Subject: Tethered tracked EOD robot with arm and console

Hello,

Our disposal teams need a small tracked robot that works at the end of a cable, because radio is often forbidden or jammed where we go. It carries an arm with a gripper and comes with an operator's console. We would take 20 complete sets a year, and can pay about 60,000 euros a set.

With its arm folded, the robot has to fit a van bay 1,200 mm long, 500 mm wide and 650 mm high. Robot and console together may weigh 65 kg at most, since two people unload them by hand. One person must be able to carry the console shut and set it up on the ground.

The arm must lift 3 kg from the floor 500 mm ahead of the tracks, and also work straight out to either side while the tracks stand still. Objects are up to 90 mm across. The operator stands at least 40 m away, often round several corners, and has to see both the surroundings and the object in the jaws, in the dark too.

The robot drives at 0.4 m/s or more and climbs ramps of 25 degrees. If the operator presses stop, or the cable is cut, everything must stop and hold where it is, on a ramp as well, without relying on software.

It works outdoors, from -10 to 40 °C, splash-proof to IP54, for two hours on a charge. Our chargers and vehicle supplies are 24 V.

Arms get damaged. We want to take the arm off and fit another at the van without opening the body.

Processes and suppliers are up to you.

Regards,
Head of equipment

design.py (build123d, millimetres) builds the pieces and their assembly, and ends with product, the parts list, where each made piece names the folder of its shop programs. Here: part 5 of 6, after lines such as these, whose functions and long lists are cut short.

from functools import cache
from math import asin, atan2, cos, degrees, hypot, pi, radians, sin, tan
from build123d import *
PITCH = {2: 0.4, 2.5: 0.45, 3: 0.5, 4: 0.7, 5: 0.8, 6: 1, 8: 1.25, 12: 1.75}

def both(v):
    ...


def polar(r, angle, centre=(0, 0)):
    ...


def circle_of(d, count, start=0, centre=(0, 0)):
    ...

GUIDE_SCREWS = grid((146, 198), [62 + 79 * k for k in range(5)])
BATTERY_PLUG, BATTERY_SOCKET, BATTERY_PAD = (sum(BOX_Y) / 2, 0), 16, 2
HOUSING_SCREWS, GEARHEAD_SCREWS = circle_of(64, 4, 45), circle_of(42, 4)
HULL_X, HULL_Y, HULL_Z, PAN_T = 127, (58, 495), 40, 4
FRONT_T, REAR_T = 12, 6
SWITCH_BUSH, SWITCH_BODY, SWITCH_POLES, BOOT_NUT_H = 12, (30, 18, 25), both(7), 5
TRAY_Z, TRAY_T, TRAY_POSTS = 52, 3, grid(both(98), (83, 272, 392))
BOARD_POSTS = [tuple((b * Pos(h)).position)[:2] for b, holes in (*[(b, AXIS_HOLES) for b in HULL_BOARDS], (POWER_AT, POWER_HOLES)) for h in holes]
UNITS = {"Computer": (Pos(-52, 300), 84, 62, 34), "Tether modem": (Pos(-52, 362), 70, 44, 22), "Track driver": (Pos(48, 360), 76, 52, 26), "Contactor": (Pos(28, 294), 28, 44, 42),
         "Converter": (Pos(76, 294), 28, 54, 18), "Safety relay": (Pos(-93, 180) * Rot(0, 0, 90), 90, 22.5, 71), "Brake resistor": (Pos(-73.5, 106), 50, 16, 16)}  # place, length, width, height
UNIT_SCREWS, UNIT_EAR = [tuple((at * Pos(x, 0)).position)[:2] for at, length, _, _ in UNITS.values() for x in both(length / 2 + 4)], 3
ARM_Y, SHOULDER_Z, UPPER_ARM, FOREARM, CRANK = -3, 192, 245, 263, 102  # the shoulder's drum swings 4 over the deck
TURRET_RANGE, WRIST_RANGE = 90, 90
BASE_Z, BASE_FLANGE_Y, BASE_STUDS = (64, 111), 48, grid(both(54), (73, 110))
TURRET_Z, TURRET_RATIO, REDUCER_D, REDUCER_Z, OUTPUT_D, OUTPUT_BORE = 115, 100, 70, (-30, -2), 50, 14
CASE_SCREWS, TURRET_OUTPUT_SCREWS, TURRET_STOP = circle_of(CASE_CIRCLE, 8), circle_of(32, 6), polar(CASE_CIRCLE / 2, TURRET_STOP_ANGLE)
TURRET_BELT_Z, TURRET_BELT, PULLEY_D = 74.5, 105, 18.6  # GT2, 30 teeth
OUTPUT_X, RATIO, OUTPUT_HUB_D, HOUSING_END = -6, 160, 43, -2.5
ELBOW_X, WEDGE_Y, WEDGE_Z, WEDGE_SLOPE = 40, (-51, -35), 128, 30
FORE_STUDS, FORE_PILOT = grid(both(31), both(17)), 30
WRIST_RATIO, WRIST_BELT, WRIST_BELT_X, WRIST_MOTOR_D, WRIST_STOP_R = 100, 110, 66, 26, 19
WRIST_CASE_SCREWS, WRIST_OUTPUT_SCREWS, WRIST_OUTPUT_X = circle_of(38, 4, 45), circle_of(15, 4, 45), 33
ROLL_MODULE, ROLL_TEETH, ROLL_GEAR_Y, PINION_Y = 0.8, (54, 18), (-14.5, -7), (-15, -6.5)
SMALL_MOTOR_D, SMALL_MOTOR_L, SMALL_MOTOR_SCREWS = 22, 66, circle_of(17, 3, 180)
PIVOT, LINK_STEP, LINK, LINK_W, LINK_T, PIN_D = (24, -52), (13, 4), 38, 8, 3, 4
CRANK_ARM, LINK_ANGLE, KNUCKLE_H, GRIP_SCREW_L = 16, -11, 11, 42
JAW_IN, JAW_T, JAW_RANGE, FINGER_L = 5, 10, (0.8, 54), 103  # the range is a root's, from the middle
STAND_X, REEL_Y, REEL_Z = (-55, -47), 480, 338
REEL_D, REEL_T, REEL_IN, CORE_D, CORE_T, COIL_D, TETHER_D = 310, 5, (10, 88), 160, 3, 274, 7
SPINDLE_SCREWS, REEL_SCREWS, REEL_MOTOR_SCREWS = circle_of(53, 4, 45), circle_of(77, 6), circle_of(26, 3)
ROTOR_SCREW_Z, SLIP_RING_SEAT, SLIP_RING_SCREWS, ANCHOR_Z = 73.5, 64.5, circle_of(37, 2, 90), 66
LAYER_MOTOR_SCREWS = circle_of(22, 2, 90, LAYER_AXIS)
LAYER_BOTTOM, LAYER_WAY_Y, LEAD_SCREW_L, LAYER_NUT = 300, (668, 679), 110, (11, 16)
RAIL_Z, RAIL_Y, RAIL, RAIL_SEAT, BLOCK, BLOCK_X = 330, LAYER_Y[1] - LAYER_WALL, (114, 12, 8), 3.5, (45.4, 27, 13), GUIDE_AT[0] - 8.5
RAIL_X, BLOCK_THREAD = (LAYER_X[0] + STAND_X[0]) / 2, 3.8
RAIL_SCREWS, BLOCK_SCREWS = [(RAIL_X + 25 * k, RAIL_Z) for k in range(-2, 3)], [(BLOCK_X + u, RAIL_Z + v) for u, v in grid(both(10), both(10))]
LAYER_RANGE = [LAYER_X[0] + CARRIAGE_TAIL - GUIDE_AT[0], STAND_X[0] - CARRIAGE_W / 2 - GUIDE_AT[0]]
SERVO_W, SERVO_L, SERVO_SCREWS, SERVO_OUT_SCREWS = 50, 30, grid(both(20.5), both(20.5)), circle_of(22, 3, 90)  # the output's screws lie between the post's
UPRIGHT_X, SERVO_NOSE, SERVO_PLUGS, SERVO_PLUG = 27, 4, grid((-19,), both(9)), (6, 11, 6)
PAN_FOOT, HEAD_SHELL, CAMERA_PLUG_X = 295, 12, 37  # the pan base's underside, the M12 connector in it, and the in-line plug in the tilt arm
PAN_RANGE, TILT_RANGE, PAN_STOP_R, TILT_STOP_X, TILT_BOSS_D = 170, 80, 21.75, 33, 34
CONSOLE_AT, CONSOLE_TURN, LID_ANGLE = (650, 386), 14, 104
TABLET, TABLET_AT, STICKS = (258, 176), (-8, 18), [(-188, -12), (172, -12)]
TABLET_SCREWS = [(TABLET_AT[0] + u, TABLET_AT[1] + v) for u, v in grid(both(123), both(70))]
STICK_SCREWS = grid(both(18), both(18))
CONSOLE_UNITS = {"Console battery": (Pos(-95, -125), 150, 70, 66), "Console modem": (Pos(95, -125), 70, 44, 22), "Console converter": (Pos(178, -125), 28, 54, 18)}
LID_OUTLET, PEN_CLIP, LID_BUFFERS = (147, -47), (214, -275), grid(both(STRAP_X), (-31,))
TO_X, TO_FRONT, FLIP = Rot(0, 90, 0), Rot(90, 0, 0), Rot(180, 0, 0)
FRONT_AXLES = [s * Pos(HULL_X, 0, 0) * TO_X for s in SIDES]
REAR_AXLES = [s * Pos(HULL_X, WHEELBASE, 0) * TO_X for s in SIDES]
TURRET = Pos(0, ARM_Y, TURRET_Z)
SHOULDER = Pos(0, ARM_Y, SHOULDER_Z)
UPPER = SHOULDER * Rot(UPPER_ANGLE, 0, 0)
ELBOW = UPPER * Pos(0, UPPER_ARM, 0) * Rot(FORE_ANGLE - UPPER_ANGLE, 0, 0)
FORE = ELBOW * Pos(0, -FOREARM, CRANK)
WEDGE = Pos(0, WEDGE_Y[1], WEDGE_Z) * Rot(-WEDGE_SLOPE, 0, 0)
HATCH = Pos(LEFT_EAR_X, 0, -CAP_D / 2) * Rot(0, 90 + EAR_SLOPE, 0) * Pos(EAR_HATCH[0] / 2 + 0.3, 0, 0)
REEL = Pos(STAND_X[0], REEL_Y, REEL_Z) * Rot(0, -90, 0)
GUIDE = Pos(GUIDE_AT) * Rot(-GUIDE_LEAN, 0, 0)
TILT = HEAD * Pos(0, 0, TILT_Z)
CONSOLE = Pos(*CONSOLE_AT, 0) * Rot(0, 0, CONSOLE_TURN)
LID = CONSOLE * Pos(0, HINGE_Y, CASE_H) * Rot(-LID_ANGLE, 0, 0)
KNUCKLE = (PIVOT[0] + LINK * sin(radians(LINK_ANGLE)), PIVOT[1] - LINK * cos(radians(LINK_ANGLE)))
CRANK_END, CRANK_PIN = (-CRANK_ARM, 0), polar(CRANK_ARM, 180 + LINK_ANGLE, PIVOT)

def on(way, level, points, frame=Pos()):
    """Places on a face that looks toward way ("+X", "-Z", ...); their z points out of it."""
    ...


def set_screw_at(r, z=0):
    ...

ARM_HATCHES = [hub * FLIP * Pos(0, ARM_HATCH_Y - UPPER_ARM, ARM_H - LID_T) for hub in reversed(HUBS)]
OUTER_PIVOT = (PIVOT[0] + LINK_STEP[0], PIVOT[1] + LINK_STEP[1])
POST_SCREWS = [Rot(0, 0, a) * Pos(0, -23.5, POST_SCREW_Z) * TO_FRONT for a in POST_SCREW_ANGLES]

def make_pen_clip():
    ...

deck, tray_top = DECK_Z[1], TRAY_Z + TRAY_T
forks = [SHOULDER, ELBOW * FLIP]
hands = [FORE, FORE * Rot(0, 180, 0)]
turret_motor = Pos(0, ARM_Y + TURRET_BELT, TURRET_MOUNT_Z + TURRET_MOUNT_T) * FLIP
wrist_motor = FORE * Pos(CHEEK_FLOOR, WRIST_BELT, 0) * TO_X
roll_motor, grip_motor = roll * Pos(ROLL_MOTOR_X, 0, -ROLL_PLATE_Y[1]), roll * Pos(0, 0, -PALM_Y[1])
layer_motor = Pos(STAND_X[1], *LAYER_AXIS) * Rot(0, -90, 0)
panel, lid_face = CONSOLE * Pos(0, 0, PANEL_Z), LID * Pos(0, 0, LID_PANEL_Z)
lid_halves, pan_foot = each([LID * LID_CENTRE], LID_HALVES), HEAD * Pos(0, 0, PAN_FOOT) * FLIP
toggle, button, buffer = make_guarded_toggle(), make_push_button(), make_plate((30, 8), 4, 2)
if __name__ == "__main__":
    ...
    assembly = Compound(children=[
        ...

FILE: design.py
        lid_face * Pos(PEN_CLIP) * FLIP * make_pen_clip(),  # Stylus clip-1
        *[lid_face * Pos(at) * FLIP * buffer for at in LID_BUFFERS],  # Lid buffer
    ])

    ORANGE, WHITE, BLACK, CASE = "#e8801c paint", "#e6e6e0 paint", "#1c1c1e plastic", "#e2541e plastic"
    BILLET, SHEET, STAINLESS, ACETAL = "aluminium 6061-T6", "aluminium 5052-H32", "stainless steel 303", "acetal (POM)"
    # Screws are A2-70, but for those that carry a joint's torque under its covers: 12.9, countersunk 10.9. All that go into metal take medium thread lock.
    HIGH_TENSILE = ("Reducer screw", "Spline screw", "Cup screw", "Drum screw", "Output screw", "Lower flange screw", "Upper flange screw", "Cheek screw", "Wrist case screw", "Wrist output screw", "Actuator output screw")
    pieces, bodies = {}, {"hull": []}

    def made(material, finish, *names):
        for name in names:
            pieces[name] = {"folder": name.lower().replace(" ", "_"), "material": material, "finish": finish}

    def standard(what, *names):
        for name in names:
            pieces[name] = {"bought": what, "finish": "blackened steel" if name in HIGH_TENSILE else "stainless steel"}

    def bought(what, material, finish, grams, threads=None):
        """grams: the parts of the unit, by name."""
        for name, mass in grams.items():
            pieces[name] = {"bought": what, "material": material, "finish": finish, "grams": mass}
            if name in (threads or {}):
                pieces[name]["threads"] = threads[name]

    def thread(places, m, depth, male=False, pitch=None):
        return [{"male": male, "d": m, "pitch": pitch or PITCH[m], "from": list(p.position), "to": list((p * Pos(0, 0, -depth)).position)} for p in places]

    made(SHEET, ORANGE, "Hull pan", "Deck", "Track frame", "Box cover", "Base cover", "Ear hatch", "Arm hatch", "Elbow lid", "Forearm lid", "Cheek cover", "Inner reel flange", "Outer reel flange",
         "Base panel", "Lid panel", "Socket plate", "Socket frame", "Rear wall", "Hull rim", "Battery shelf")
    made(BILLET, ORANGE, "Front wall", "Box end", "Arm base", "Turret", "Motor drum", "Joint cap", "Upper arm", "Elbow fork", "Forearm", "Left cheek", "Right cheek", "Wrist body", "Wrist hood",
         "Camera pod", "Lens hood", "Layer case", "Layer hood", "Layer carriage", "Post", "Post socket", "Post foot", "Reel core", "Reel foot", "Reel stand", "Reel cup")
    made(BILLET, WHITE, "Pan base", "Head frame", "Tilt arm", "Camera clamp")
    made(BILLET, "aluminium", "Idler hub", "Drive housing", "Motor plate", "Lower flange", "Upper flange", "End shield", "Gear housing", "Trunnion", "Wrist trunnion", "Roll plate", "Reel spindle", "Reel hub",
         "Lid side bar", "Lid end bar")
    made("aluminium 7075-T6", "#9a9ea4 paint", "Palm", "Fork finger", "Blade finger")
    made(SHEET, "aluminium", "Tray", "Turret motor mount", "Motor carrier")
    made("structural steel S355", ORANGE, "Idler bracket")
    made(STAINLESS, "stainless steel", "Idler axle", "Drive shaft", "Rotor shaft", "Turret input shaft", "Roll spindle", "Knuckle")
    made("stainless steel 304", "stainless steel", "Crank link", "Guide link")
    made("alloy steel 42CrMo4", "blackened steel", "Roll gear", "Roll pinion", "Output hub")
    made("phosphor bronze", "bronze", "Slider", "Layer nut")
    made(ACETAL, BLACK, "Sprocket", "Side box", "Guide bush")
    made("HDPE", BLACK, "Upper guide", "Lower guide", "Idler wheel")
    made(ACETAL, "white plastic", "Guide tip")
    made("PA12", WHITE, "Head cover")
    made("rubber NR", "#9a8630 rubber", "Finger pad")
    made("FR4", "green plastic", "Axis board", "Power board")
    pieces["Front wall"]["threads"] = thread(on("-Y", HULL_Y[0], BASE_STUDS), 8, FRONT_T)
    pieces["Elbow fork"]["threads"] = thread(on("-Y", WEDGE_Y[0], [(x, CRANK + z) for x, z in FORE_STUDS]), 8, 14)

    standard("ISO10642 M2.5x4", "Wrist top screw")
    standard("ISO10642 M2.5x6", "Arm clip screw", "Hood clip screw", "Base cover screw", "Ear hatch screw", "Arm hatch screw", "Elbow lid screw", "Forearm lid screw", "Cheek cover screw")
    standard("ISO10642 M2.5x8", "Wrist motor screw", "Head cover screw")
    standard("ISO10642 M3x8", "Shelf screw", "Cap screw", "Finger screw", "Guide screw")
    standard("ISO7380 M3x8", "Turret motor screw")
    standard("ISO10642 M3x10", "Palm screw", "Lid panel screw")
    standard("ISO10642 M3x12", "Layer motor screw", "Lid bar screw")
    standard("CLINCH M4", "Panel nut")
    standard("ISO10642 M4x10", "Deck screw")
    standard("ISO10642 M4x12", "Reel screw", "Panel screw")
    standard("ISO10642 M4x16", "Upper flange screw")
    standard("ISO10642 M4x20", "Gearhead screw")
    standard("ISO10642 M5x16", "Output screw")
    standard("ISO10642 M5x20", "Lower flange screw")
    standard("ISO4026 M3x5", "Set screw")
    standard("ISO4762 M6x50", "Band screw")
    standard("ISO7040 M6", "Band nut")
    standard("ISO7045 M2.5x6", "Socket screw")
    standard("ISO7045 M5x16", "Post screw")
    standard("ISO4762 M2x6", "Encoder screw")
    standard("ISO4762 M2x8", "Gripper motor screw")
    standard("ISO4762 M2x10", "Roll motor screw")
    standard("ISO4762 M2.5x10", "Shield screw")
    standard("ISO4762 M2.5x20", "Brake screw")
    standard("ISO4762 M2.5x5", "Joystick screw")
    standard("ISO4762 M3x6", "Unit screw")
    standard("ISO4762 M3x8", "Touch computer screw", "Carrier screw", "Reel motor screw")
    standard("ISO4762 M3x10", "Wrist output screw", "Actuator screw", "Slip ring screw", "Rail screw", "Carriage screw")
    standard("ISO4762 M3x12", "Hull board screw", "Arm board screw", "Wrist case screw", "Pod screw", "Socket plate screw")
    standard("ISO4762 M3x16", "Roll plate screw")
    standard("ISO4762 M3x20", "Side box screw")
    standard("ISO4762 M3x25", "Drum screw", "Actuator output screw")
    standard("ISO4762 M3x30", "Reducer screw")
    standard("ISO4762 M3x40", "Hood screw", "Spline screw")
    standard("ISO4762 M4x12", "Mount screw", "Tray screw")
    standard("ISO4762 M4x16", "Cheek screw")
    standard("ISO4762 M4x20", "Spindle screw")
    standard("ISO4762 M4x30", "Short case screw")
    standard("ISO4762 M4x40", "Jack screw", "Layer case screw")
    standard("ISO4762 M5x10", "Box cover screw")
    standard("ISO4762 M5x12", "Cup screw")
    standard("ISO4762 M5x20", "Housing screw", "Wheel screw", "Box end screw")
    standard("ISO4762 M6x16", "Bracket screw")
    for what, names in {"STUD M6x20": ["Deck stud"], "ISO7089 M6": ["Foot washer"], "DIN1587 M6": ["Foot nut"], "ISO7089 M8": ["Arm washer"], "DIN1587 M8": ["Arm nut"], "ISO7040 M12": ["Axle nut"],
                        "STUD M3x10": ["Unit stud"], "ISO10511 M3": ["Unit nut"], "ISO7089 M5": ["Wheel washer"], "ISO4035 M16x1.5": ["Battery socket nut"],
                        "ROD M8x32": ["Base stud"], "ROD M8x30": ["Elbow stud"], "STANDOFF M4x12": ["Tray standoff"],
                        "ISO2338 3x10": ["Stop pin"], "ISO2338 3x12": ["Tilt stop pin"], "ISO2338 4x10": ["Turret stop pin"], "BEARING 686": ["Pinion bearing inner", "Pinion bearing outer"],
                        "BEARING 6004": ["Drive bearing inner", "Drive bearing outer"], "BEARING 6902": ["Idler bearing inner", "Idler bearing outer"],
                        "BEARING 6802": ["Rotor bearing inner", "Rotor bearing outer"], "BEARING 6804": ["Wrist bearing inner", "Wrist bearing outer"],
                        "BEARING 6805": ["Spindle bearing inner", "Spindle bearing outer"]}.items():
        standard(what, *names)

    centre = [(0, 0)]
    bought("ball bearing 6810-2RS 50 x 65 x 7", "steel", "steel", {"Wide bearing inner": 18, "Wide bearing outer": 34})
    bought("ball bearing 6808-2RS 40 x 52 x 7", "steel", "steel", {"Output bearing inner": 11, "Output bearing outer": 22})
    bought("ball bearing 6806-2RS 30 x 42 x 7", "steel", "steel", {"Roll bearing inner": 9, "Roll bearing outer": 17})
    bought("lip seal 25 x 42 x 7", "rubber NBR", "black rubber", {"Shaft seal": 9})
    for size, name, mass in ((20, "Drive circlip", 1.3), (15, "Idler circlip", 0.7), (25, "Roll circlip", 1.9), (50, "Reel circlip", 10)):
        bought(f"circlip DIN 471 {size}", "spring steel", "blackened steel", {name: mass})
        pieces[name]["flexible"] = True
    bought("O-ring 400 x 2", "rubber EPDM", "black rubber", {"Deck seal": 5})
    bought("O-ring 70 x 2", "rubber NBR", "black rubber", {"Turret seal": 0.9})
    bought("O-ring 66 x 1.5", "rubber NBR", "black rubber", {"Housing seal": 0.5})
    bought("lip seal 70 x 78 x 5", "rubber NBR", "black rubber", {"Joint lip seal": 7})
    bought("V-ring seal VA-65", "rubber NBR", "black rubber", {"Joint face seal": 6})
    bought("O-ring 46 x 2", "rubber NBR", "black rubber", {"Wrist seal": 0.6})
    bought("O-ring 44 x 2.5, 50 Shore A", "rubber NBR", "black rubber", {"Cheek seal": 0.9})
    bought("parallel key DIN 6885 A 3 x 3 x 10", "steel", "steel", {"Reel key": 0.7})
    bought("miniature ball guide MGN12H, stainless, block with end seals, rail 114 long", "stainless steel 420", "stainless steel", {"Layer rail": 74, "Layer block": 54},
           {"Layer block": thread(on("-Y", RAIL_Y - BLOCK[2], BLOCK_SCREWS), 3, BLOCK_THREAD)})
    bought("silicone sealant", "silicone", "#d8d4c8 rubber", {"Panel bead": 6})
    bought("self-adhesive bumper pad 30 x 16", "rubber", "#9a8630 rubber", {"Arm pad": 0.8})
    bought("self-adhesive bumper pad 20 x 43", "rubber", "#e6e6e0 rubber", {"Deck pad": 1.5})
    bought("hardened locating pin 6 x 20 with taper point", "stainless steel 420", "stainless steel", {"Clamp dowel": 4})
    bought("miniature plug and socket, 10 poles 3 A", "PA6", BLACK, {"Lead plug": 0.6})
    bought("cord grip M12 x 1.5 with a cone for the aramid core, 500 N", "brass", "nickel", {"Cord grip": 14}, {"Cord grip": thread(on("+Z", 0, centre), 12, 6, male=True, pitch=1.5)})
    bought("hardened and ground pin 4.03 x 40", "stainless steel 420", "stainless steel", {"Pivot pin": 4})
    bought("hardened and ground pin 4.03 x 28", "stainless steel 420", "stainless steel", {"Link pin": 2.8})
    bought("spacer 5.3 x 8 x 10", "stainless steel", "stainless steel", {"Wheel sleeve": 2.2})
    bought("cable grommet 7 x 13", "rubber", "black rubber", {"Grommet": 1})
    bought("membrane grommet 8 x 18", "rubber EPDM", "black rubber", {"Deck grommet": 2})
    bought("rubber bush 10 x 14 x 8", "rubber NBR", "black rubber", {"Liner bush": 0.8})
    bought("nylon tube 10 x 8, 44 long", "PA12", "white plastic", {"Turret liner": 1.3})
    bought("nylon tube 10 x 8, 89 long", "PA12", "white plastic", {"Joint liner": 2.6})
    bought("self-adhesive foam pad 70 x 140 x 3", "foam", "black rubber", {"Battery pad": 3})
    bought("sealed panel socket M16, 2 poles 30 A", "PA6", BLACK, {"Battery socket": 8}, {"Battery socket": thread(on("+Z", 0, centre), BATTERY_SOCKET, 14, male=True, pitch=1.5)})
    bought("blind-mate socket, shell 14, 2 poles 10 A and 8 poles 2 A", "brass", "nickel", {"Arm socket": 5})
    bought("blind-mate plug, shell 14, 2 poles 10 A and 8 poles 2 A", "brass", "nickel", {"Arm plug": 14})
    bought("wide washer 13 x 32 x 3", "stainless steel", "stainless steel", {"Axle washer": 16})
    bought("spacer 3.2 x 6 x 6", "brass", "brass", {"Board spacer": 1})
    bought("pressure vent M8", "PA6", BLACK, {"Breather": 2}, {"Breather": thread(on("+Z", 0, centre), 8, REAR_T, male=True)})
    bought("sealed round socket IP67, shell 18, key A, 7 poles 5 A", "aluminium", "#b9b49a paint", {"Tether socket": 14})
    bought("sealed round socket IP67 unmated, shell 18, key B, 2 poles 10 A", "aluminium", "#b9b49a paint", {"Charger socket": 14})
    bought("sealed round socket IP67 unmated, shell 14, 12 poles 2 A", "aluminium", "#b9b49a paint", {"Data socket": 9})
    bought("sealed panel connector M12, A-coded, 8 poles 2 A", "brass", "nickel", {"Head socket": 9}, {"Head socket": thread(on("+Z", 12, centre), HEAD_SHELL, 9, male=True, pitch=1)})
    bought("sealed cable plug M12, A-coded, 8 poles 2 A", "PA6", BLACK, {"Post plug": 14}, {"Post plug": thread(on("-Z", 0, centre), HEAD_SHELL, 8, pitch=1)})
    bought("miniature in-line plug and socket, 6 poles 3 A", "PA6", BLACK, {"Camera plug": 0.6})
    bought("round socket, shell 18, 19 poles 5 A", "aluminium", "#b9b49a paint", {"Reel socket": 14}, {"Reel socket": thread(on("+Z", 14, centre), 18, 8, male=True, pitch=1)})
    bought("sealed round socket IP67 unmated, shell 12, 4 poles 5 A", "aluminium", "#b9b49a paint", {"Small socket": 7})
    bought("round plug, shell 18, 19 poles 5 A", "aluminium", "aluminium", {"Reel plug": 28}, {"Reel plug": thread(on("-Z", 0, centre), 18, 8, pitch=1)})
    bought("round plug and socket, shell 14, 7 poles", "aluminium", "aluminium", {"Layer plug": 22})

    bought("elbow plug and socket, shell 8, 7 poles", "brass", "nickel", {"Head plug": 24})
    bought("toggle switch 24 V 50 A, body 30 x 18 x 25, with screw terminals", "PA6", BLACK, {"Main switch": 45}, {"Main switch": thread(on("+Z", deck + 4, centre), SWITCH_BUSH, 8, male=True, pitch=1)})
    bought("sealing boot on a nut M12 x 1", "silicone", "black rubber", {"Boot nut": 5, "Switch boot": 1}, {"Boot nut": thread(on("-Z", 0, centre), SWITCH_BUSH, BOOT_NUT_H, pitch=1)})
    pieces["Boot nut"]["material"] = "brass"
    bought("sealed toggle switch with guard, 24 V 5 A", "PA6", "black rubber", {"Toggle switch": 9}, {"Toggle switch": thread(on("+Z", 0, centre), 6, 6, male=True, pitch=0.75)})
    bought("fanless computer with video encoder, 12 V 10 W", "aluminium", "black paint", {"Computer": 240})
    bought("two-wire Ethernet tether modem, 12 V 3 W", "aluminium", "aluminium", {"Tether modem": 70, "Console modem": 70})
    bought("dual brushless driver with CAN, safe-torque-off input and separately fed brake outputs, 24 V 2 x 15 A", "aluminium", "#2a4a8a paint", {"Track driver": 170})
    bought("contactor 24 V 50 A with mirror contact", "PA6", BLACK, {"Contactor": 110})
    bought("two-channel safety relay 24 V, contacts 6 A, with cross-fault detection, feedback loop and monitored reset", "PA6", "#d8b820 plastic", {"Safety relay": 130})
    bought("aluminium-housed brake resistor 4.7 ohm 50 W", "aluminium", "#b89a40 paint", {"Brake resistor": 32})
    bought("converter 24 V to 12 V 5 A", "aluminium", "aluminium", {"Converter": 60, "Console converter": 60})
    bought("Li-ion battery pack 24 V 12 Ah in a sealed case IP67, with protection board, fuse and thermistor", "ABS", "#2f5fb0 plastic", {"Battery": 1900})
    bought("toothed belt T10, 75 x 1360, corded polyurethane, with 27 welded cleats", "TPU", "#f0f0ea rubber", {"Track belt": 600})
    bought("brushless motor 24 V 150 W with 50:1 planetary gearbox giving 14 N m, encoder and brake 0.4 N m", "steel", "steel", {"Track motor": 1200, "Track motor shaft": 27},
           {"Track motor": thread(on("+Z", 0, GEARHEAD_SCREWS), 4, 9)})
    bought("flat brushless motor 24 V 30 W with 9:1 planetary gearbox giving 0.4 N m, absolute rotor encoder and brake 0.1 N m", "steel", "steel", {"Turret motor": 290, "Turret motor shaft": 4},
           {"Turret motor": thread(on("+Z", 0, circle_of(34, 4, 45)), 3, 6)})
    bought("motor 24 V 20 W with 14:1 planetary gearbox, encoder and brake 0.05 N m", "steel", "steel", {"Wrist motor": 210, "Wrist motor shaft": 5}, {"Wrist motor": thread(on("+Z", 0, circle_of(19, 2)), 2.5, 6)})
    small_threads = thread(on("+Z", 0, SMALL_MOTOR_SCREWS), 2, 5)
    bought("motor 24 V 10 W with 330:1 planetary gearbox, keyed shaft and encoder", "steel", "steel", {"Roll motor": 130, "Roll motor shaft": 5}, {"Roll motor": small_threads})
    # 8.9 mN m at 10700 rpm, through three stages at 60% and the M6 x 1 thread at 25%: 750 N at 2 mm/s. The thread locks itself.
    bought("spindle drive: motor 24 V 10 W with 89:1 planetary gearbox, encoder, thrust bearing and M6 lead screw", "steel", "steel", {"Gripper motor": 125, "Gripper screw": 10},
           {"Gripper motor": small_threads, "Gripper screw": thread(on("+Z", GRIP_SCREW_L, centre), 6, GRIP_SCREW_L - 4, male=True)})
    bought("motor 24 V 30 W with 50:1 planetary gearbox, keyway and encoder", "steel", "steel", {"Reel motor": 400, "Reel motor shaft": 15}, {"Reel motor": thread(on("+Z", 0, REEL_MOTOR_SCREWS), 3, 6)})
    bought("motor 24 V 6 W, IP65, with 20:1 worm gearbox, shaft seal, encoder and stainless M8 lead screw", "steel", "black paint", {"Layer motor": 240, "Layer screw": 42},
           {"Layer motor": thread(on("-X", STAND_X[1], LAYER_MOTOR_SCREWS), 3, 6), "Layer screw": thread(on("+Z", LEAD_SCREW_L, centre), 8, LEAD_SCREW_L - 8, male=True)})
    pieces["Layer screw"] |= {"material": "stainless steel", "finish": "stainless steel"}
    bought("hollow-shaft actuator 24 V 15 W, 100:1 strain wave, absolute encoder, 2 N m", "aluminium", "black paint", {"Head actuator": 240, "Head actuator output": 50},
           {"Head actuator": thread(on("+Z", 0, SERVO_SCREWS), 3, 8), "Head actuator output": thread(on("+Z", SERVO_NOSE, SERVO_OUT_SCREWS), 3, 8)})
    bought("flat strain wave reducer size 20, 70 x 30, 100:1, 28 N m, with crossed-roller bearing and lip seal", "steel", "steel", {"Reducer case": 360, "Flexspline": 225, "Wave generator": 65},
           {"Flexspline": thread(on("+Z", 0, TURRET_OUTPUT_SCREWS), 5, 10)})
    bought("strain wave component set size 20, high-torque, 160:1, 52 N m", "steel", "steel", {"Circular spline": 100, "Joint flexspline": 32, "Joint wave generator": 135})
    bought("strain wave reducer size 11, 100:1, 8.9 N m, with crossed-roller bearing and input shaft", "steel", "steel", {"Wrist reducer case": 135, "Wrist flexspline": 60, "Wrist wave generator": 28},
           {"Wrist reducer case": thread(on("+Z", 19, WRIST_CASE_SCREWS), 3, 8), "Wrist flexspline": thread(on("-Z", 0, WRIST_OUTPUT_SCREWS), 3, 8)})
    bought("frameless brushless motor 56 x 19, 24 V 60 W, 0.7 N m at 2.1 A", "steel", "copper", {"Stator": 170, "Rotor": 90})
    bought("spring-applied brake 48 x 14, 24 V 0.6 N m", "steel", "blackened steel", {"Brake": 105, "Brake disc": 22})
    bought("absolute magnetic ring encoder, 14 bit, on a terminal board", "FR4", "green plastic", {"Motor encoder": 8, "Motor encoder ring": 4})
    bought("absolute ring encoder, 17 bit, bore 50", "FR4", "green plastic", {"Joint encoder": 9, "Joint encoder ring": 14})
    bought("pulley GT2, 30 teeth, bore 6, with set screw", "aluminium", "aluminium", {"Pulley": 6}, {"Pulley": thread(set_screw_at(PULLEY_D / 2), 3, 6.3)})
    bought("pulley GT2, 30 teeth, bore 13", "aluminium", "aluminium", {"Turret pulley": 4})
    bought("toothed belt GT2, 6 x 270", "rubber", "black rubber", {"Turret belt": 3})
    bought("toothed belt GT2, 6 x 280", "rubber", "black rubber", {"Wrist belt": 3})
    bought("V-band clamp 92, spring strap", "stainless steel", "stainless steel", {"Band clamp": 95})
    pieces["Band clamp"]["flexible"] = True
    bought("through-bore slip ring, 6 ways 3 A", "PA6", BLACK, {"Slip ring": 30, "Slip ring rotor": 6}, {"Slip ring rotor": thread(set_screw_at(8.8, ROTOR_SCREW_Z), 3, 4.8)})
    bought("capsule slip ring 12.5, 6 ways 2 A", "PA6", BLACK, {"Capsule": 5, "Capsule rotor": 2})
    bought("flange coupling, bore 8, with keyway 3", "steel", "steel", {"Reel coupling": 85}, {"Reel coupling": thread(on("+Z", REEL_IN[1], REEL_MOTOR_SCREWS), 4, 9)})
    bought("tether cable 7 mm, three pairs, with aramid core, 50 m", "TPU", "#8d9599 rubber", {"Tether": 2700})
    bought("close-wound guide spring 20 x 150", "stainless steel", "stainless steel", {"Guide spring": 125})
    bought("sealed LED lamp 12 V 3 W", "aluminium", "aluminium", {"Lamp": 25})
    bought("bullet camera 12 V 1 W", "aluminium", "black glass", {"Gripper camera": 14})
    bought("zoom camera in stainless housing, 12 V 4 W", "stainless steel", "stainless steel", {"Zoom camera": 520, "Lens bezel": 12})
    pieces["Lens bezel"]["finish"] = BLACK
    bought("knurled knob M6 x 52", "stainless steel", "stainless steel", {"Clamp knob": 42}, {"Clamp knob": thread(on("+Z", -20, centre), 6, 32, male=True)})
    # The shop drills case and lid with their panels as templates, and cuts the window; handle and latches swing on the case's own pins, and are drawn fast
    bought("protector case 510 x 400 x 205", "PP", CASE, {"Case": 2200, "Case lid": 1500, "Latch": 18, "Handle hinge": 17, "Handle grip": 110, "Lid seal": 25, "Purge valve": 8})
    for name, finish in (("Handle grip", "#38383a rubber"), ("Lid seal", "black rubber"), ("Purge valve", BLACK)):
        pieces[name]["finish"] = finish
    bought("panel computer with 10.4 inch touch screen, 24 V 20 W", "ABS", "#2a2320 plastic", {"Touch computer": 1300, "Touch glass": 75},
           {"Touch computer": thread(on("-Z", 0, [(x - TABLET_AT[0], y - TABLET_AT[1]) for x, y in TABLET_SCREWS]), 3, 7)})
    pieces["Touch glass"]["finish"] = "#6b5444 glass"
    bought("display 15.4 inch, 24 V 15 W", "glass", "#161c44 plastic", {"Display": 1100})
    bought("three-axis Hall joystick with return spring", "PA6", BLACK, {"Joystick base": 70, "Joystick": 35}, {"Joystick base": thread(on("-Z", 0, STICK_SCREWS), 2.5, 3.5)})
    pieces["Joystick base"]["material"] = "aluminium"
    bought("latching stop button 12 mm, two positive-opening contacts, snap-in", "PA6", "#2a2320 plastic", {"Stop button": 6})
    bought("snap-in service port with flap", "ABS", ORANGE, {"Port flap": 25})
    bought("Li-ion battery pack 24 V 9 Ah with protection board, fuse and thermistor", "ABS", BLACK, {"Console battery": 1300})
    bought("snap-in elbow socket with plug, 12 poles", "PA6", "#38383a plastic", {"Cable outlet": 9})
    bought("snap-in stylus clip", "ABS", ORANGE, {"Stylus clip": 6})
    bought("self-adhesive webbing tab 22 x 35", "fabric", "black fabric", {"Panel strap": 1})
    bought("self-adhesive buffer", "rubber", "black rubber", {"Lid buffer": 1})

    # ---- Order of assembly. Each step also names the body that its copies belong to.
    def some(name, count, lot=0, skip=0):
        return [f"{name}-{skip + lot * count + k + 1}" for k in range(count)]

    def way(frame, x, y, z):
        return [round(v, 6) for v in (frame * Pos(x, y, z)).position - frame.position]

    def put(body, names, direction=None, travel=30, **words):
        names = [n if n[0] == "@" or n[-1].isdigit() else n + "-1" for n in ([names] if isinstance(names, str) else names)]
        bodies.setdefault(body, []).extend(n for n in names if n[0] != "@")
        return {"put": names, **({"from": direction, "travel": travel} if direction else {}), **words}

    def unit(parts, direction=None, travel=30):
        steps = [put(body, name, direction, travel) for body, name in parts]
        return {**steps[0], "put": [n for step in steps for n in step["put"]]}

    def bearing(name, k, inner, outer, direction, travel=30):
        return unit([(inner, f"{name} bearing inner-{k}"), (outer, f"{name} bearing outer-{k}")], direction, travel)

    def group(name, steps, direction=None, travel=30, **words):
        return [{"group": name, "steps": steps}, put("hull", "@" + name, direction, travel, **words)]

    joins = []

    def join(kind, first, *others):
        joins.extend([n if n[-1].isdigit() else n + "-1" for n in (first, other)] + [kind] for other in others)

    UP, DOWN, LEFT, RIGHT, FRONT, BACK = [0, 0, 1], [0, 0, -1], [1, 0, 0], [-1, 0, 0], [0, -1, 0], [0, 1, 0]
    order = [put("hull", "Hull pan"), put("hull", "Front wall", UP, 90), put("hull", "Rear wall", UP, 90), put("hull", "Hull rim", UP),
             put("hull", some("Tray standoff", len(TRAY_POSTS)), DOWN), put("hull", "Breather", BACK)]
    join("weld", "Hull pan", "Front wall", "Rear wall", "Hull rim")  # TIG, sealed all round
    # Lids, flanges and feet are bedded on silicone sealant, and so are the screws and studs that pass through the hull or the deck
    join("press", "Hull pan", *some("Tray standoff", len(TRAY_POSTS)))

    WHEEL_FIXINGS = ("Wheel sleeve", "Wheel washer", "Wheel screw")
    for k, side in enumerate(("left", "right")):
        n, out, inward = k + 1, (LEFT, RIGHT)[k], (RIGHT, LEFT)[k]
        driven, idle = f"{side} sprocket", f"{side} idler"
        order += [
            *group(f"{side} motor", [unit([("hull", f"Track motor-{n}"), (driven, f"Track motor shaft-{n}")]), put("hull", f"Motor plate-{n}", out), put("hull", some("Gearhead screw", 4, k), out)],
                   path=[[inward[0] * 29, 0, 0], [0, 0, 110]]),
            # A tube through the empty inboard seat backs the outboard bearing's inner ring as the shaft goes in. The inboard bearing follows, under a mandrel that bears on both its rings.
            *group(f"{side} drive", [put("hull", f"Drive housing-{n}"), bearing("Drive", 2 * k + 2, driven, "hull", out), put("hull", f"Shaft seal-{n}", out), put(driven, f"Drive shaft-{n}", out, 70),
                                     bearing("Drive", 2 * k + 1, driven, "hull", inward, 35), put(driven, f"Drive circlip-{n}", inward)], out),
            put("hull", some("Housing screw", 4, k), out),
            put("hull", f"Battery socket-{n}", out), put("hull", f"Battery socket nut-{n}", inward, 15),
            put("hull", f"Track frame-{n}", out), put("hull", f"Idler bracket-{n}", out), put("hull", some("Bracket screw", 3, k), inward),
            *group(f"{side} box", [put("hull", f"Battery shelf-{n}"), put("hull", some("Box end", 2, k), UP), put("hull", some("Shelf screw", 4, k), DOWN)], out, 80),
            put("hull", some("Box end screw", 4, k), inward, 45), put("hull", f"Battery-{n}", out, 80),
            *group(f"{side} box cover", [put("hull", f"Box cover-{n}"), put("hull", f"Battery pad-{n}", inward, 70)], out, 80), put("hull", some("Box cover screw", 4, k), out),
            put(driven, f"Sprocket-{n}", out, 70), *[put(driven, some(name, 4, 2 + k), out) for name in WHEEL_FIXINGS],
            *group(f"{side} idler hub", [put(idle, f"Idler hub-{n}"), bearing("Idler", 2 * k + 1, "hull", idle, inward), bearing("Idler", 2 * k + 2, "hull", idle, out),
                                         put("hull", f"Idler axle-{n}", inward, 60), put("hull", f"Idler circlip-{n}", out)], out),
            put("hull", f"Axle washer-{n}", inward), put("hull", f"Axle nut-{n}", inward), put("hull", f"Jack screw-{n}", FRONT, 45),
            put(idle, f"Idler wheel-{n}", out, 60), *[put(idle, some(name, 4, k), out) for name in WHEEL_FIXINGS],
            put("hull", f"Upper guide-{n}", UP), put("hull", some("Guide screw", len(GUIDE_SCREWS), k), UP), put("hull", f"Lower guide-{n}", DOWN), put("hull", some("Guide screw", len(GUIDE_SCREWS), 2 + k), DOWN),
            put("hull", f"Track belt-{n}", in_place="wound")]  # endless: slipped on from the side, with the idler drawn back
        join("glue", f"Box cover-{n}", f"Battery pad-{n}")
        join("press", f"Drive housing-{n}", *some("Drive bearing outer", 2, k), f"Shaft seal-{n}")
        join("press", f"Drive shaft-{n}", *some("Drive bearing inner", 2, k))
        join("press", f"Idler hub-{n}", *some("Idler bearing outer", 2, k))
        join("press", f"Idler axle-{n}", *some("Idler bearing inner", 2, k))
        join("snap", f"Drive shaft-{n}", f"Drive circlip-{n}")
        join("snap", f"Idler axle-{n}", f"Idler circlip-{n}")

    order += [
        *group("turret drive", [
            put("hull", "Arm base"), bearing("Rotor", 5, "turret input", "hull", UP),
            # The upper bearing is pressed onto the free shaft, and slides into the reducer's output. A drift through the output's bore then presses the shaft into the lower one; the liner follows.
            *group("turret reducer", [unit([("hull", "Reducer case"), ("turret", "Flexspline")]), put("hull", "Turret stop pin", UP),
                                      *group("turret input", [put("turret input", "Turret input shaft"), put("turret input", "Wave generator", UP),
                                                              bearing("Rotor", 6, "turret input", "turret", UP)], DOWN)], UP, 50),
            put("hull", some("Reducer screw", 8), UP, 35), put("turret input", "Turret pulley", DOWN),
            put("turret", "Liner bush-1", UP), put("turret", "Turret liner", UP, 50), put("hull", "Turret seal", UP),
            *group("lower flange", [put("turret", "Lower flange"), put("turret", some("Clamp dowel", 2), UP), put("turret", "Arm socket", DOWN)], UP),
            put("turret", some("Lower flange screw", 6), UP)], FRONT),
        put("hull", some("Base stud", 4), FRONT), put("hull", some("Arm washer", 4), FRONT, 12), put("hull", some("Arm nut", 4), FRONT, 12),
        *group("turret motor", [put("hull", "Turret motor mount"), unit([("hull", "Turret motor"), ("turret motor", "Turret motor shaft")], UP), put("hull", some("Turret motor screw", 4), DOWN),
                                put("turret motor", "Pulley-1", DOWN), put("turret motor", "Set screw-1", LEFT, 10)], path=[[0, 6, 0], [0, 0, 70]]),
        put("hull", some("Mount screw", 2), BACK, 15), put("hull", "Turret belt", in_place="wound"), put("hull", "Base cover", DOWN), put("hull", some("Base cover screw", 6), DOWN),
        *group("electrics", [put("hull", "Tray"), put("hull", some("Board spacer", len(BOARD_POSTS)), UP), put("hull", ["Axis board-1", "Axis board-2", "Power board"], UP), put("hull", some("Hull board screw", len(BOARD_POSTS)), UP),
                             put("hull", list(UNITS), UP), put("hull", some("Unit screw", len(UNIT_SCREWS)), UP)], UP, 100),
        put("hull", some("Tray screw", len(TRAY_POSTS)), UP), put("hull", "Deck seal", UP),
        *group("deck", [put("hull", "Deck"), put("hull", some("Deck stud", 8) + ["Deck grommet", "Main switch"], DOWN),
                        put("hull", some("Small socket", 2) + ["Charger socket-1", "Reel socket", "Data socket-1", "Boot nut", "Switch boot"], UP),
                        put("hull", some("Socket screw", 20), UP)], UP),
        put("hull", some("Deck screw", 16) + ["Deck pad"], UP)]
    # Round seats that are glued take retaining compound
    join("glue", "Turret input shaft", "Wave generator-1", "Turret pulley")
    join("press", "Liner bush-1", "Flexspline-1", "Turret liner")
    join("press", "Turret input shaft", "Rotor bearing inner-5", "Rotor bearing inner-6")
    join("press", "Arm base", "Rotor bearing outer-5")
    join("press", "Reducer case", "Turret stop pin", "Turret seal")
    join("press", "Lower flange", *some("Clamp dowel", 2))
    join("glue", "Deck", "Deck pad")
    join("press", "Deck", *some("Deck stud", 8), "Deck grommet")

    def joint_steps(k, name, fork, link):
        """Fits the drive of the shoulder (0) or elbow (1) once its link stands in the fork."""
        n, spin = k + 1, f"{name} rotor"
        join("glue", f"Motor drum-{n}", f"Stator-{n}")
        join("glue", f"Rotor shaft-{n}", f"Rotor-{n}", f"Motor encoder ring-{n}", f"Brake disc-{n}", f"Joint wave generator-{n}")
        join("solder", f"Motor encoder-{n}", *some("Lead plug", 2, k))
        join("press", f"Rotor shaft-{n}", *some("Rotor bearing inner", 2, k))
        join("press", f"Liner bush-{n + 1}", f"Output hub-{n}", f"Joint liner-{n}")
        join("press", f"Motor drum-{n}", f"Rotor bearing outer-{2 * k + 1}")
        join("press", f"End shield-{n}", f"Rotor bearing outer-{2 * k + 2}")
        join("press", f"Gear housing-{n}", f"Output bearing outer-{n}")
        join("press", f"Output hub-{n}", f"Output bearing inner-{n}")
        join("press", ("Turret", "Elbow fork")[k], f"Wide bearing outer-{n}")  # the trunnion slides in the inner ring
        join("press", f"Gear housing-{n}", f"Housing seal-{n}")
        join("press", "Upper arm", f"Joint lip seal-{n}", f"Joint face seal-{n}")
        join("glue", f"Trunnion-{n}", f"Joint encoder ring-{n}")
        return [
            *group(f"{name} drive", [
                put(fork, f"Motor drum-{n}"), bearing("Rotor", 2 * k + 1, spin, fork, RIGHT, 50), put(spin, f"Rotor shaft-{n}", RIGHT, 70), unit([(fork, f"Stator-{n}"), (spin, f"Rotor-{n}")], RIGHT, 50),
                *group(f"{name} shield", [put(fork, f"End shield-{n}"), bearing("Rotor", 2 * k + 2, spin, fork, LEFT)], RIGHT), put(fork, some("Shield screw", 4, k), RIGHT),
                unit([(fork, f"Brake-{n}"), (spin, f"Brake disc-{n}")], RIGHT), unit([(fork, f"Motor encoder-{n}"), (spin, f"Motor encoder ring-{n}")], RIGHT), put(fork, some("Brake screw", 3, k), RIGHT),
                put(fork, some("Lead plug", 2, k), RIGHT), put(spin, f"Joint wave generator-{n}", LEFT), put(fork, f"Circular spline-{n}", LEFT),
                *group(f"{name} output", [put(fork, f"Gear housing-{n}"), bearing("Output", n, link, fork, LEFT), put(link, f"Output hub-{n}", LEFT), put(link, f"Joint flexspline-{n}", RIGHT, 35),
                                          put(link, some("Cup screw", 8, k), RIGHT, 40)], LEFT),
                put(fork, some("Spline screw", 12, k), LEFT, 50), put(fork, f"Housing seal-{n}", LEFT), put(link, f"Liner bush-{n + 1}", LEFT), put(link, f"Joint liner-{n}", LEFT, 95)], RIGHT, 45),
            put(fork, some("Drum screw", 6, k), RIGHT, 65), put(link, f"Trunnion-{n}", LEFT, 60), put(link, some("Output screw", 8, k), LEFT, 75),
            unit([(fork, f"Joint encoder-{n}"), (link, f"Joint encoder ring-{n}")], LEFT), put(fork, some("Encoder screw", 2, k), LEFT),
            put(fork, f"Joint cap-{2 * k + 1}", LEFT), put(fork, some("Cap screw", 6, 2 * k), LEFT), put(fork, f"Joint cap-{2 * k + 2}", RIGHT), put(fork, some("Cap screw", 6, 2 * k + 1), RIGHT),
            put(fork, f"Ear hatch-{n}", way(forks[k] * HATCH, 0, 0, 1), 10), put(fork, some("Ear hatch screw", 4, k), way(forks[k] * HATCH, 0, 0, 1), 10)]

    ahead, behind, above, below = way(FORE, 0, -1, 0), way(FORE, 0, 1, 0), way(FORE, 0, 0, 1), way(FORE, 0, 0, -1)
    gripper = [put("palm", "Palm"), unit([("palm", "Gripper motor"), ("gripper screw", "Gripper screw")], behind, 45), put("palm", some("Gripper motor screw", 3), ahead, 45),
               unit([("palm", "Capsule rotor"), ("wrist", "Capsule")], behind)]
    wrist = [
        put("wrist", "Wrist body"), unit([("forearm", "Wrist reducer case"), ("wrist", "Wrist flexspline"), ("wrist input", "Wrist wave generator")], LEFT),
        put("wrist", some("Wrist output screw", 4), RIGHT, 95), put("forearm", "Wrist seal", LEFT, 8), put("wrist", ["Wrist trunnion", "Cheek seal"], RIGHT), bearing("Pinion", 1, "roll motor", "wrist", behind, 50),
        bearing("Roll", 1, "palm", "wrist", ahead), put("palm", "Roll spindle", ahead, 50), put("palm", "Roll gear", behind, 40),
        *group("roll motor", [put("wrist", "Roll plate"), bearing("Spindle", 1, "palm", "wrist", behind), unit([("wrist", "Roll motor"), ("roll motor", "Roll motor shaft")], behind),
                              put("wrist", some("Roll motor screw", 3), ahead), put("roll motor", "Roll pinion", ahead)], behind, 50),
        put("wrist", some("Roll plate screw", 4), behind, 45), put("palm", "Roll circlip", behind, 70),
        *group("palm", gripper, ahead, 95), put("palm", some("Palm screw", 4), ahead, 45), put("slider", "Slider", ahead, 35),
        *group("hood", [put("wrist", "Wrist hood"), put("wrist", some("Hood clip screw", 2), above), put("wrist", some("Hood clip screw", 2, 1), LEFT)], behind, 50),
        put("wrist", some("Hood screw", 4), behind, 45), put("wrist", some("Wrist top screw", 3), above),
        *group("pod", [put("wrist", "Camera pod"), put("wrist", ["Lamp-1", "Lamp-2"], ahead),
                       *group("lens", [put("wrist", "Lens hood"), put("wrist", "Gripper camera", behind)], ahead)], above), put("wrist", some("Pod screw", 2), above, 45)]
    for k, side in enumerate(("left", "right")):
        out, crank, guide, finger = (LEFT, RIGHT)[k], f"{side} crank", f"{side} guide link", f"{side} finger"
        crank_pin, knuckle_pin, guide_pin = some("Link pin", 3, k)
        top, bottom = way(hands[k], 0, 0, 1), way(hands[k], 0, 0, -1)
        wrist += [
            *group(f"{side} finger", [
                put(finger, f"Knuckle-{k + 1}"), put(finger, ("Fork finger", "Blade finger")[k], out), put(finger, some("Finger screw", 4, k), out), *([put(finger, some("Finger pad", 2), LEFT)] if k else []),
                put(crank, f"Crank link-{2 * k + 1}", bottom), put(guide, f"Guide link-{2 * k + 1}", bottom), put(crank, f"Crank link-{2 * k + 2}", top), put(guide, f"Guide link-{2 * k + 2}", top),
                put(crank, [crank_pin, knuckle_pin], top), put(guide, guide_pin, top)], out, 50),
            put(crank, f"Pivot pin-{2 * k + 1}", below, 45), put(guide, f"Pivot pin-{2 * k + 2}", below, 45)]
        for link in some("Crank link", 2, k):
            join("press", link, crank_pin, knuckle_pin, f"Pivot pin-{2 * k + 1}")
        for link in some("Guide link", 2, k):
            join("press", link, guide_pin, f"Pivot pin-{2 * k + 2}")
    join("glue", "Roll motor shaft", "Roll pinion", "Pinion bearing inner")
    join("press", "Wrist body", "Pinion bearing outer")
    join("glue", "Gripper motor", "Capsule rotor")
    join("press", "Wrist reducer case", "Wrist seal")
    join("glue", "Blade finger", *some("Finger pad", 2))
    join("press", "Wrist trunnion", "Wrist body", "Wrist bearing inner-1")
    join("press", "Right cheek", "Wrist bearing outer-1", "Stop pin-1")
    join("press", "Roll spindle", "Roll bearing inner", "Spindle bearing inner", "Roll gear")
    join("snap", "Roll spindle", "Roll circlip")
    join("press", "Wrist body", "Roll bearing outer")
    join("press", "Roll plate", "Spindle bearing outer")
    join("glue", "Camera pod", "Lamp-1", "Lamp-2", "Lens hood")
    join("glue", "Lens hood", "Gripper camera")

    forearm = [
        put("forearm", "Forearm"),
        *group("left cheek", [put("forearm", "Left cheek"), *group("wrist", wrist, RIGHT), put("forearm", some("Wrist case screw", 4), LEFT)], LEFT, 150), put("forearm", some("Cheek screw", 4), LEFT, 40),
        *group("wrist motor", [put("forearm", "Motor carrier"), unit([("forearm", "Wrist motor"), ("wrist motor", "Wrist motor shaft")], RIGHT), put("forearm", some("Wrist motor screw", 2), LEFT)], LEFT, 100),
        put("forearm", some("Carrier screw", 2), LEFT), put("wrist motor", "Pulley-2", LEFT), put("wrist input", "Pulley-3", LEFT),
        put("wrist motor", "Set screw-2", ahead, 10), put("wrist input", "Set screw-3", behind, 10), put("forearm", "Wrist belt", in_place="wound"),
        *group("right cheek", [put("forearm", "Right cheek"), bearing("Wrist", 1, "wrist", "forearm", LEFT), put("forearm", "Stop pin-1", LEFT)], RIGHT), put("forearm", some("Cheek screw", 4, 1), RIGHT, 40),
        put("forearm", "Cheek cover-1", LEFT), put("forearm", some("Cheek cover screw", 12), LEFT), put("forearm", "Cheek cover-2", RIGHT), put("forearm", some("Cheek cover screw", 12, 1), RIGHT),
        put("forearm", "Forearm lid", above), put("forearm", some("Forearm lid screw", 6), above)]
    arm = [
        put("turret", "Turret"), bearing("Wide", 1, "upper arm", "turret", RIGHT, 85),
        *group("upper flange", [put("turret", "Upper flange"), put("turret", "Arm plug", UP)], DOWN), put("turret", some("Upper flange screw", 6), DOWN),
        *group("upper arm", [put("upper arm", "Upper arm"), put("upper arm", some("Joint lip seal", 2), RIGHT), put("upper arm", some("Joint face seal", 2), LEFT)],
               way(UPPER, 0, 1, 0), 110),  # a foil holds the V-ring's greased lip down on the way in
        *joint_steps(0, "shoulder", "turret", "upper arm"),
        *[put("upper arm", names, way(UPPER * hatch, 0, 0, 1), 12) for k, hatch in enumerate(ARM_HATCHES) for names in (f"Arm hatch-{k + 1}", some("Arm hatch screw", 6, k))],
        put("upper arm", some("Arm clip screw", 6) + some("Arm pad", 2), way(UPPER, 0, 0, 1), 12),
        *group("elbow fork", [put("forearm", "Elbow fork"), bearing("Wide", 2, "upper arm", "forearm", RIGHT, 85), put("forearm", some("Lead plug", 3, skip=4), above, 60)], above, 100),
        *joint_steps(1, "elbow", "forearm", "upper arm"),
        *[put("upper arm", names, out, 40) for k, out in enumerate((LEFT, RIGHT)) for names in (some("Board spacer", 4, k, skip=len(BOARD_POSTS)), f"Axis board-{k + 3}", some("Arm board screw", 4, k), f"Side box-{k + 1}", some("Side box screw", 6, k))],
        put("forearm", some("Elbow stud", 4), ahead), *group("forearm", forearm, ahead, 22),
        *[put("forearm", some(name, 2, k, skip=4), path=[way(FORE, 0, -10.2, 0), [x, 0, 0]]) for name in ("Arm washer", "Arm nut") for k, x in enumerate(both(55))],
        put("forearm", "Elbow lid", way(ELBOW * WEDGE, 0, 0, 1)), put("forearm", some("Elbow lid screw", 8), way(ELBOW * WEDGE, 0, 0, 1)), put("forearm", some("Elbow lid screw", 2, skip=8), above)]
    order += [*group("arm", arm, UP), put("turret", "Band clamp", in_place="opened"), put("turret", "Band screw", RIGHT, 55), put("turret", "Band nut", LEFT, 15)]
    join("clamp", "Band clamp", "Lower flange", "Upper flange")
    join("glue", "Upper arm", "Arm pad-1")
    join("glue", "Arm hatch-1", "Arm pad-2")
    join("glue", "Elbow fork", *some("Lead plug", 3, skip=4))  # foam tape

    reel = [
        put("hull", "Reel foot"), put("hull", "Reel stand", UP),
        unit([("hull", "Layer motor"), ("layer screw", "Layer screw")], LEFT, 110), put("hull", some("Layer motor screw", 2), RIGHT),
        *group("layer", [
            put("hull", "Layer hood"), unit([("hull", "Layer rail"), ("carriage", "Layer block")], FRONT),
            *[put("hull", screws, FRONT, aside={"Layer block-1": [end, 0, 0]}) for screws, end in zip((some("Rail screw", 3, skip=2), some("Rail screw", 2)), LAYER_RANGE)],
            *group("carriage", [put("carriage", "Layer carriage"), put("carriage", "Layer nut", RIGHT), *[put("carriage", name, way(GUIDE, 0, 0, 1)) for name in ("Guide bush", "Guide spring", "Guide tip")]], FRONT, 40),
            put("carriage", some("Carriage screw", 4), FRONT)], RIGHT, 105),
        put("hull", "Layer case", BACK, 50), put("hull", some("Layer case screw", 3) + ["Short case screw"], LEFT, 50), put("hull", "Layer plug", FRONT, 10),
        *group("drum", [
            put("hull", "Reel spindle"), unit([("hull", "Reel motor"), ("reel", "Reel motor shaft")], LEFT, 90), put("hull", some("Reel motor screw", 3), RIGHT),
            unit([("hull", "Slip ring"), ("reel", "Slip ring rotor")], RIGHT), put("hull", some("Slip ring screw", 2), RIGHT),
            put("reel", "Set screw-4", DOWN, 20), put("reel", "Reel key", UP, 10), put("reel", "Reel coupling", RIGHT),
            *group("reel hub", [put("reel", "Reel hub"), bearing("Wide", 3, "hull", "reel", LEFT), bearing("Wide", 4, "hull", "reel", RIGHT, 45)], RIGHT, 85), put("hull", "Reel circlip", RIGHT, 40),
            put("reel", "Cord grip", BACK, 10),
            *group("reel core", [put("reel", "Inner reel flange"), put("reel", "Reel core", RIGHT), put("reel", "Grommet-2", FRONT, 10)], LEFT, 95), put("reel", some("Reel screw", 6), LEFT),
            put("reel", "Outer reel flange", RIGHT), put("reel", some("Reel screw", 9, skip=6), RIGHT), put("reel", "Tether", in_place="wound")], RIGHT, 60),
        put("hull", "Reel cup", LEFT, 45), put("hull", some("Spindle screw", 4), LEFT), put("hull", "Grommet-1", LEFT)]
    join("weld", "Reel foot", "Reel stand")
    join("press", "Reel cup", "Grommet-1")
    join("press", "Reel core", "Grommet-2")
    join("weld", "Inner reel flange", "Reel core")
    join("press", "Reel hub", "Wide bearing outer-3", "Wide bearing outer-4")
    join("press", "Reel spindle", "Wide bearing inner-3", "Wide bearing inner-4")
    join("snap", "Reel spindle", "Reel circlip")
    join("press", "Guide spring", "Guide bush", "Guide tip")  # the coils are screwed on, and cut their own thread in the acetal
    join("press", "Layer carriage", "Guide bush")
    join("glue", "Layer carriage", "Layer nut")
    join("glue", "Layer case", "Layer plug")

    head = [
        put("head", "Head frame"), unit([("head", "Head actuator-1"), ("hull", "Head actuator output-1")], UP, 110), put("head", some("Actuator screw", 4), DOWN),
        unit([("head", "Head actuator-2"), ("camera", "Head actuator output-2")], RIGHT), put("head", some("Actuator screw", 4, 1), LEFT),
        put("head", "Tilt stop pin", UP), *group("pan base", [put("hull", "Pan base"), put("hull", "Stop pin-2", UP, 12), put("hull", "Head socket", DOWN)], DOWN),
        put("hull", some("Actuator output screw", len(SERVO_OUT_SCREWS)), DOWN, 75), put("head", "Head cover", UP, 115),
        *[put("head", some("Head cover screw", 2, k), side) for k, side in enumerate((FRONT, LEFT, BACK, RIGHT))],
        *group("tilt arm", [put("camera", "Tilt arm"), put("camera", "Lamp-3", FRONT), put("camera", "Head plug", DOWN, 22), put("camera", "Camera plug", RIGHT, 20)], LEFT),
        put("camera", some("Actuator output screw", len(SERVO_OUT_SCREWS), 1), LEFT, 35),
        *group("camera", [put("camera", ["Zoom camera", "Lens bezel"]), put("camera", "Camera clamp", FRONT, 80)], LEFT, 60), put("camera", "Clamp knob", LEFT, 55),
        put("hull", "Post plug", DOWN, 12)]  # drawn up out of the post on its coiled leads
    order += [
        *group("reel", reel, UP), put("hull", some("Foot washer", 4), UP, 8), put("hull", some("Foot nut", 4), UP, 8), put("hull", "Reel plug", UP, 12),
        *group("post", [put("hull", "Post foot"), put("hull", "Post", UP), put("hull", "Post socket", UP)], UP), put("hull", some("Foot washer", 4, 1), UP, 8), put("hull", some("Foot nut", 4, 1), UP, 8),
        *group("head", head, UP, 40), *[put("hull", f"Post screw-{k + 1}", way(screw, 0, 0, 1), 20) for k, screw in enumerate(POST_SCREWS)]]
    join("weld", "Post", "Post foot", "Post socket")
    join("glue", "Tilt arm", "Lamp-3", "Head plug")
    join("clamp", "Camera clamp", "Zoom camera")
    join("press", "Pan base", "Stop pin-2")
    join("press", "Head frame", "Tilt stop pin")

    side_way, front_way, lid_way = way(CONSOLE, 1, 0, 0), way(CONSOLE, 0, -1, 0), way(LID, 0, 0, -1)

    console = [
        unit([("hull", ["Case", "Handle hinge-1", "Handle hinge-2", "Handle grip", "Purge valve"]), ("lid", ["Case lid", "Lid seal", "Latch-1", "Latch-2"])]),
        *group("socket plate", [put("hull", "Socket plate"), put("hull", ["Tether socket", "Charger socket-2", "Data socket-2"], side_way), put("hull", some("Socket screw", 12, skip=20), side_way)], way(CONSOLE, -1, 0, 0)),
        put("hull", "Socket frame", side_way), put("hull", some("Socket plate screw", 4), way(CONSOLE, -1, 0, 0)),
        *group("base panel", [
            put("hull", "Base panel"), put("hull", some("Panel nut", 4), way(CONSOLE, 0, 1, 0), 8), put("hull", some("Panel nut", 4, 1), front_way, 8), put("hull", some("Unit stud", 6), UP),
            put("hull", ["Touch computer", "Touch glass"], UP, 45), put("hull", some("Touch computer screw", 4), DOWN),
            *[unit([("hull", f"Joystick base-{k + 1}"), (f"{side} stick", f"Joystick-{k + 1}")], UP, 35) for k, side in enumerate(("left", "right"))], put("hull", some("Joystick screw", 8), DOWN),
            put("hull", some("Toggle switch", 2) + some("Stop button", 2) + ["Port flap", "Cable outlet-1"], UP), put("hull", list(CONSOLE_UNITS), DOWN), put("hull", some("Unit nut", 6), DOWN)], UP, 120),
        put("hull", some("Panel screw", 4), front_way), put("hull", some("Panel screw", 4, 1), way(CONSOLE, 0, 1, 0)), put("hull", "Panel bead", in_place="poured"), put("hull", some("Panel strap", 3), UP, 40),
        put("lid", some("Lid side bar", 2) + some("Lid end bar", 2), lid_way),
        *[put("lid", screws, out, 15) for k, half in enumerate(lid_halves) for screws, out in ((some("Lid bar screw", 3, k), way(half, 1, 0, 0)), (some("Lid bar screw", 2, k, skip=6), way(half, 0, 1, 0)))],
        *group("lid panel", [put("lid", "Lid panel"), put("lid", "Display", way(LID, 0, 0, 1)), put("lid", ["Cable outlet-2", "Stylus clip"] + some("Lid buffer", 2), lid_way)], lid_way),
        put("lid", some("Lid panel screw", 12), lid_way)]
    order += group("console", console, UP)
    join("press", "Base panel", *some("Panel nut", 8), *some("Unit stud", 6))
    join("snap", "Base panel", *some("Stop button", 2), "Port flap", "Cable outlet-1")
    join("snap", "Lid panel", "Cable outlet-2", "Stylus clip")
    join("glue", "Lid panel", "Display", *some("Lid buffer", 2))  # foam tape
    join("glue", "Touch computer", "Touch glass")
    join("glue", "Base panel", *some("Panel strap", 3))
    join("glue", "Base panel", "Panel bead")  # formed in place; it parts from the case when the panel is lifted

    # ---- Axes
    def hinge_at(name, parent, moves, frame, axis, limits=None, **words):
        return {"name": name, "type": "hinge", "on": parent, "moves": moves, "at": list(frame.position), "axis": axis, **({"range": limits} if limits else {}), **words}

    def slider_y(jaw):
        """How far the slider has moved forward when a jaw stands so far from the middle."""
        return CRANK_PIN[1] - polar(CRANK_ARM, 180 + degrees(asin((jaw + JAW_IN - PIVOT[0]) / LINK)), PIVOT)[1]

    # Ranges are the controller's, which also keeps the arm clear of itself, the reel and the camera head. Turret, wrist, pan and tilt meet a pin just past them; the roll is endless.
    grip = [round(slider_y(jaw), 2) for jaw in JAW_RANGE]
    joints = [
        *[hinge_at(f"{side} {name}", "hull", f"{side} {body}", axles[k], LEFT) for k, side in enumerate(("left", "right"))
          for name, body, axles in (("track", "sprocket", REAR_AXLES), ("idler", "idler", FRONT_AXLES))],
        hinge_at("turret", "hull", "turret", TURRET, UP, [*both(TURRET_RANGE)]), hinge_at("turret input", "hull", "turret input", TURRET, UP), hinge_at("turret motor", "hull", "turret motor", turret_motor, UP),
        hinge_at("shoulder", "turret", "upper arm", SHOULDER, LEFT, [-22, 138]), hinge_at("shoulder rotor", "turret", "shoulder rotor", SHOULDER, LEFT),
        hinge_at("elbow", "upper arm", "forearm", ELBOW, RIGHT, [0, 160]), hinge_at("elbow rotor", "forearm", "elbow rotor", ELBOW, RIGHT),
        hinge_at("wrist", "forearm", "wrist", FORE, RIGHT, [*both(WRIST_RANGE)]), hinge_at("wrist input", "forearm", "wrist input", FORE, RIGHT), hinge_at("wrist motor", "forearm", "wrist motor", wrist_motor, RIGHT),
        hinge_at("wrist roll", "wrist", "palm", FORE, ahead), hinge_at("roll motor", "wrist", "roll motor", roll_motor, ahead),
        {"name": "grip", "type": "slide", "on": "palm", "moves": "slider", "at": list((FORE * Pos(0, CRANK_PIN[1], 0)).position), "axis": ahead, "range": grip},
        hinge_at("gripper screw", "palm", "gripper screw", grip_motor, ahead),
        *[hinge_at(f"{side} {name}", parent.format(side), f"{side} {name}", hands[k] * Pos(at), above) for k, side in enumerate(("left", "right"))
          for name, parent, at in (("crank", "palm", PIVOT), ("guide link", "palm", OUTER_PIVOT), ("finger", "{} crank", KNUCKLE))],
        hinge_at("reel", "hull", "reel", REEL, LEFT),
        {"name": "layer", "type": "slide", "on": "hull", "moves": "carriage", "at": [BLOCK_X, RAIL_Y - RAIL[2] / 2, RAIL_Z], "axis": LEFT, "range": LAYER_RANGE},
        hinge_at("layer screw", "hull", "layer screw", layer_motor, LEFT),
        hinge_at("pan", "hull", "head", TILT, UP, [*both(PAN_RANGE)]), hinge_at("tilt", "head", "camera", TILT, RIGHT, [*both(TILT_RANGE)]),
        hinge_at("lid", "hull", "lid", LID, side_way, [0, LID_ANGLE], holds_by="hand"),
        *[{"name": f"{side} stick", "type": "ball", "on": "hull", "moves": f"{side} stick", "at": list((panel * Pos(*at, -2)).position), "axis": UP, "range": [-18, 18], "holds_by": "hand"}
          for side, at in zip(("left", "right"), STICKS)]]
    loops = [loop for side, hand in zip(("left", "right"), hands) for loop in (
        {"between": [f"{side} guide link", f"{side} finger"], "at": list((hand * Pos(KNUCKLE) * Pos(LINK_STEP)).position), "axis": above},
        {"between": ["slider", f"{side} crank"], "type": "slot", "at": list((hand * Pos(CRANK_PIN)).position), "axis": above, "along": LEFT})]
    couples = [
        *[{"follows": f"{side} idler", "drive": f"{side} track", "between": [f"Idler wheel-{k + 1}", f"Sprocket-{k + 1}"], "belt": f"Track belt-{k + 1}"} for k, side in enumerate(("left", "right"))],
        {"follows": "turret input", "drive": "turret", "ratio": -TURRET_RATIO, "between": ["Wave generator-1", "Flexspline-1"], "unit": True},
        *[{"follows": f"{joint} rotor", "drive": joint, "ratio": -RATIO, "between": [f"Joint wave generator-{k + 1}", f"Joint flexspline-{k + 1}"], "unit": True} for k, joint in enumerate(("shoulder", "elbow"))],
        {"follows": "turret motor", "drive": "turret input", "between": ["Pulley-1", "Turret pulley-1"], "belt": "Turret belt-1"},
        {"follows": "wrist input", "drive": "wrist", "ratio": -WRIST_RATIO, "between": ["Wrist wave generator-1", "Wrist flexspline-1"], "unit": True},
        {"follows": "wrist motor", "drive": "wrist input", "between": ["Pulley-2", "Pulley-3"], "belt": "Wrist belt-1"},
        {"follows": "roll motor", "drive": "wrist roll", "ratio": -ROLL_TEETH[0] / ROLL_TEETH[1], "between": ["Roll pinion-1", "Roll gear-1"]},
        {"follows": "gripper screw", "drive": "grip", "ratio": -360 / PITCH[6], "between": ["Gripper screw-1", "Slider-1"]},
        {"follows": "layer screw", "drive": "layer", "ratio": -360 / PITCH[8], "between": ["Layer screw-1", "Layer nut-1"]}]

    def drive(joint, fixed, moving, rated, peak, speed, brake=False):
        return {"joint": joint, "by": [fixed, moving], "rated": rated, "peak": peak, "speed": speed, "brake": brake}

    drives = [
        drive("left track", "Track motor-1", "Track motor shaft-1", 14, 20, 375, True), drive("right track", "Track motor-2", "Track motor shaft-2", 14, 20, 375, True),
        drive("turret", "Turret motor-1", "Turret motor shaft-1", 25, 50, 20, True), drive("shoulder", "Stator-1", "Rotor-1", 50, 75, 15, True), drive("elbow", "Stator-2", "Rotor-2", 35, 70, 20, True),
        drive("wrist", "Wrist motor-1", "Wrist motor shaft-1", 8, 11, 30, True), drive("wrist roll", "Roll motor-1", "Roll motor shaft-1", 4, 5, 60),
        drive("grip", "Gripper motor-1", "Gripper screw-1", 750, 900, 2), drive("reel", "Reel motor-1", "Reel motor shaft-1", 3, 4, 360), drive("layer", "Layer motor-1", "Layer screw-1", 60, 120, 7),
        drive("pan", "Head actuator-1", "Head actuator output-1", 2, 4, 40), drive("tilt", "Head actuator-2", "Head actuator output-2", 2, 4, 30)]
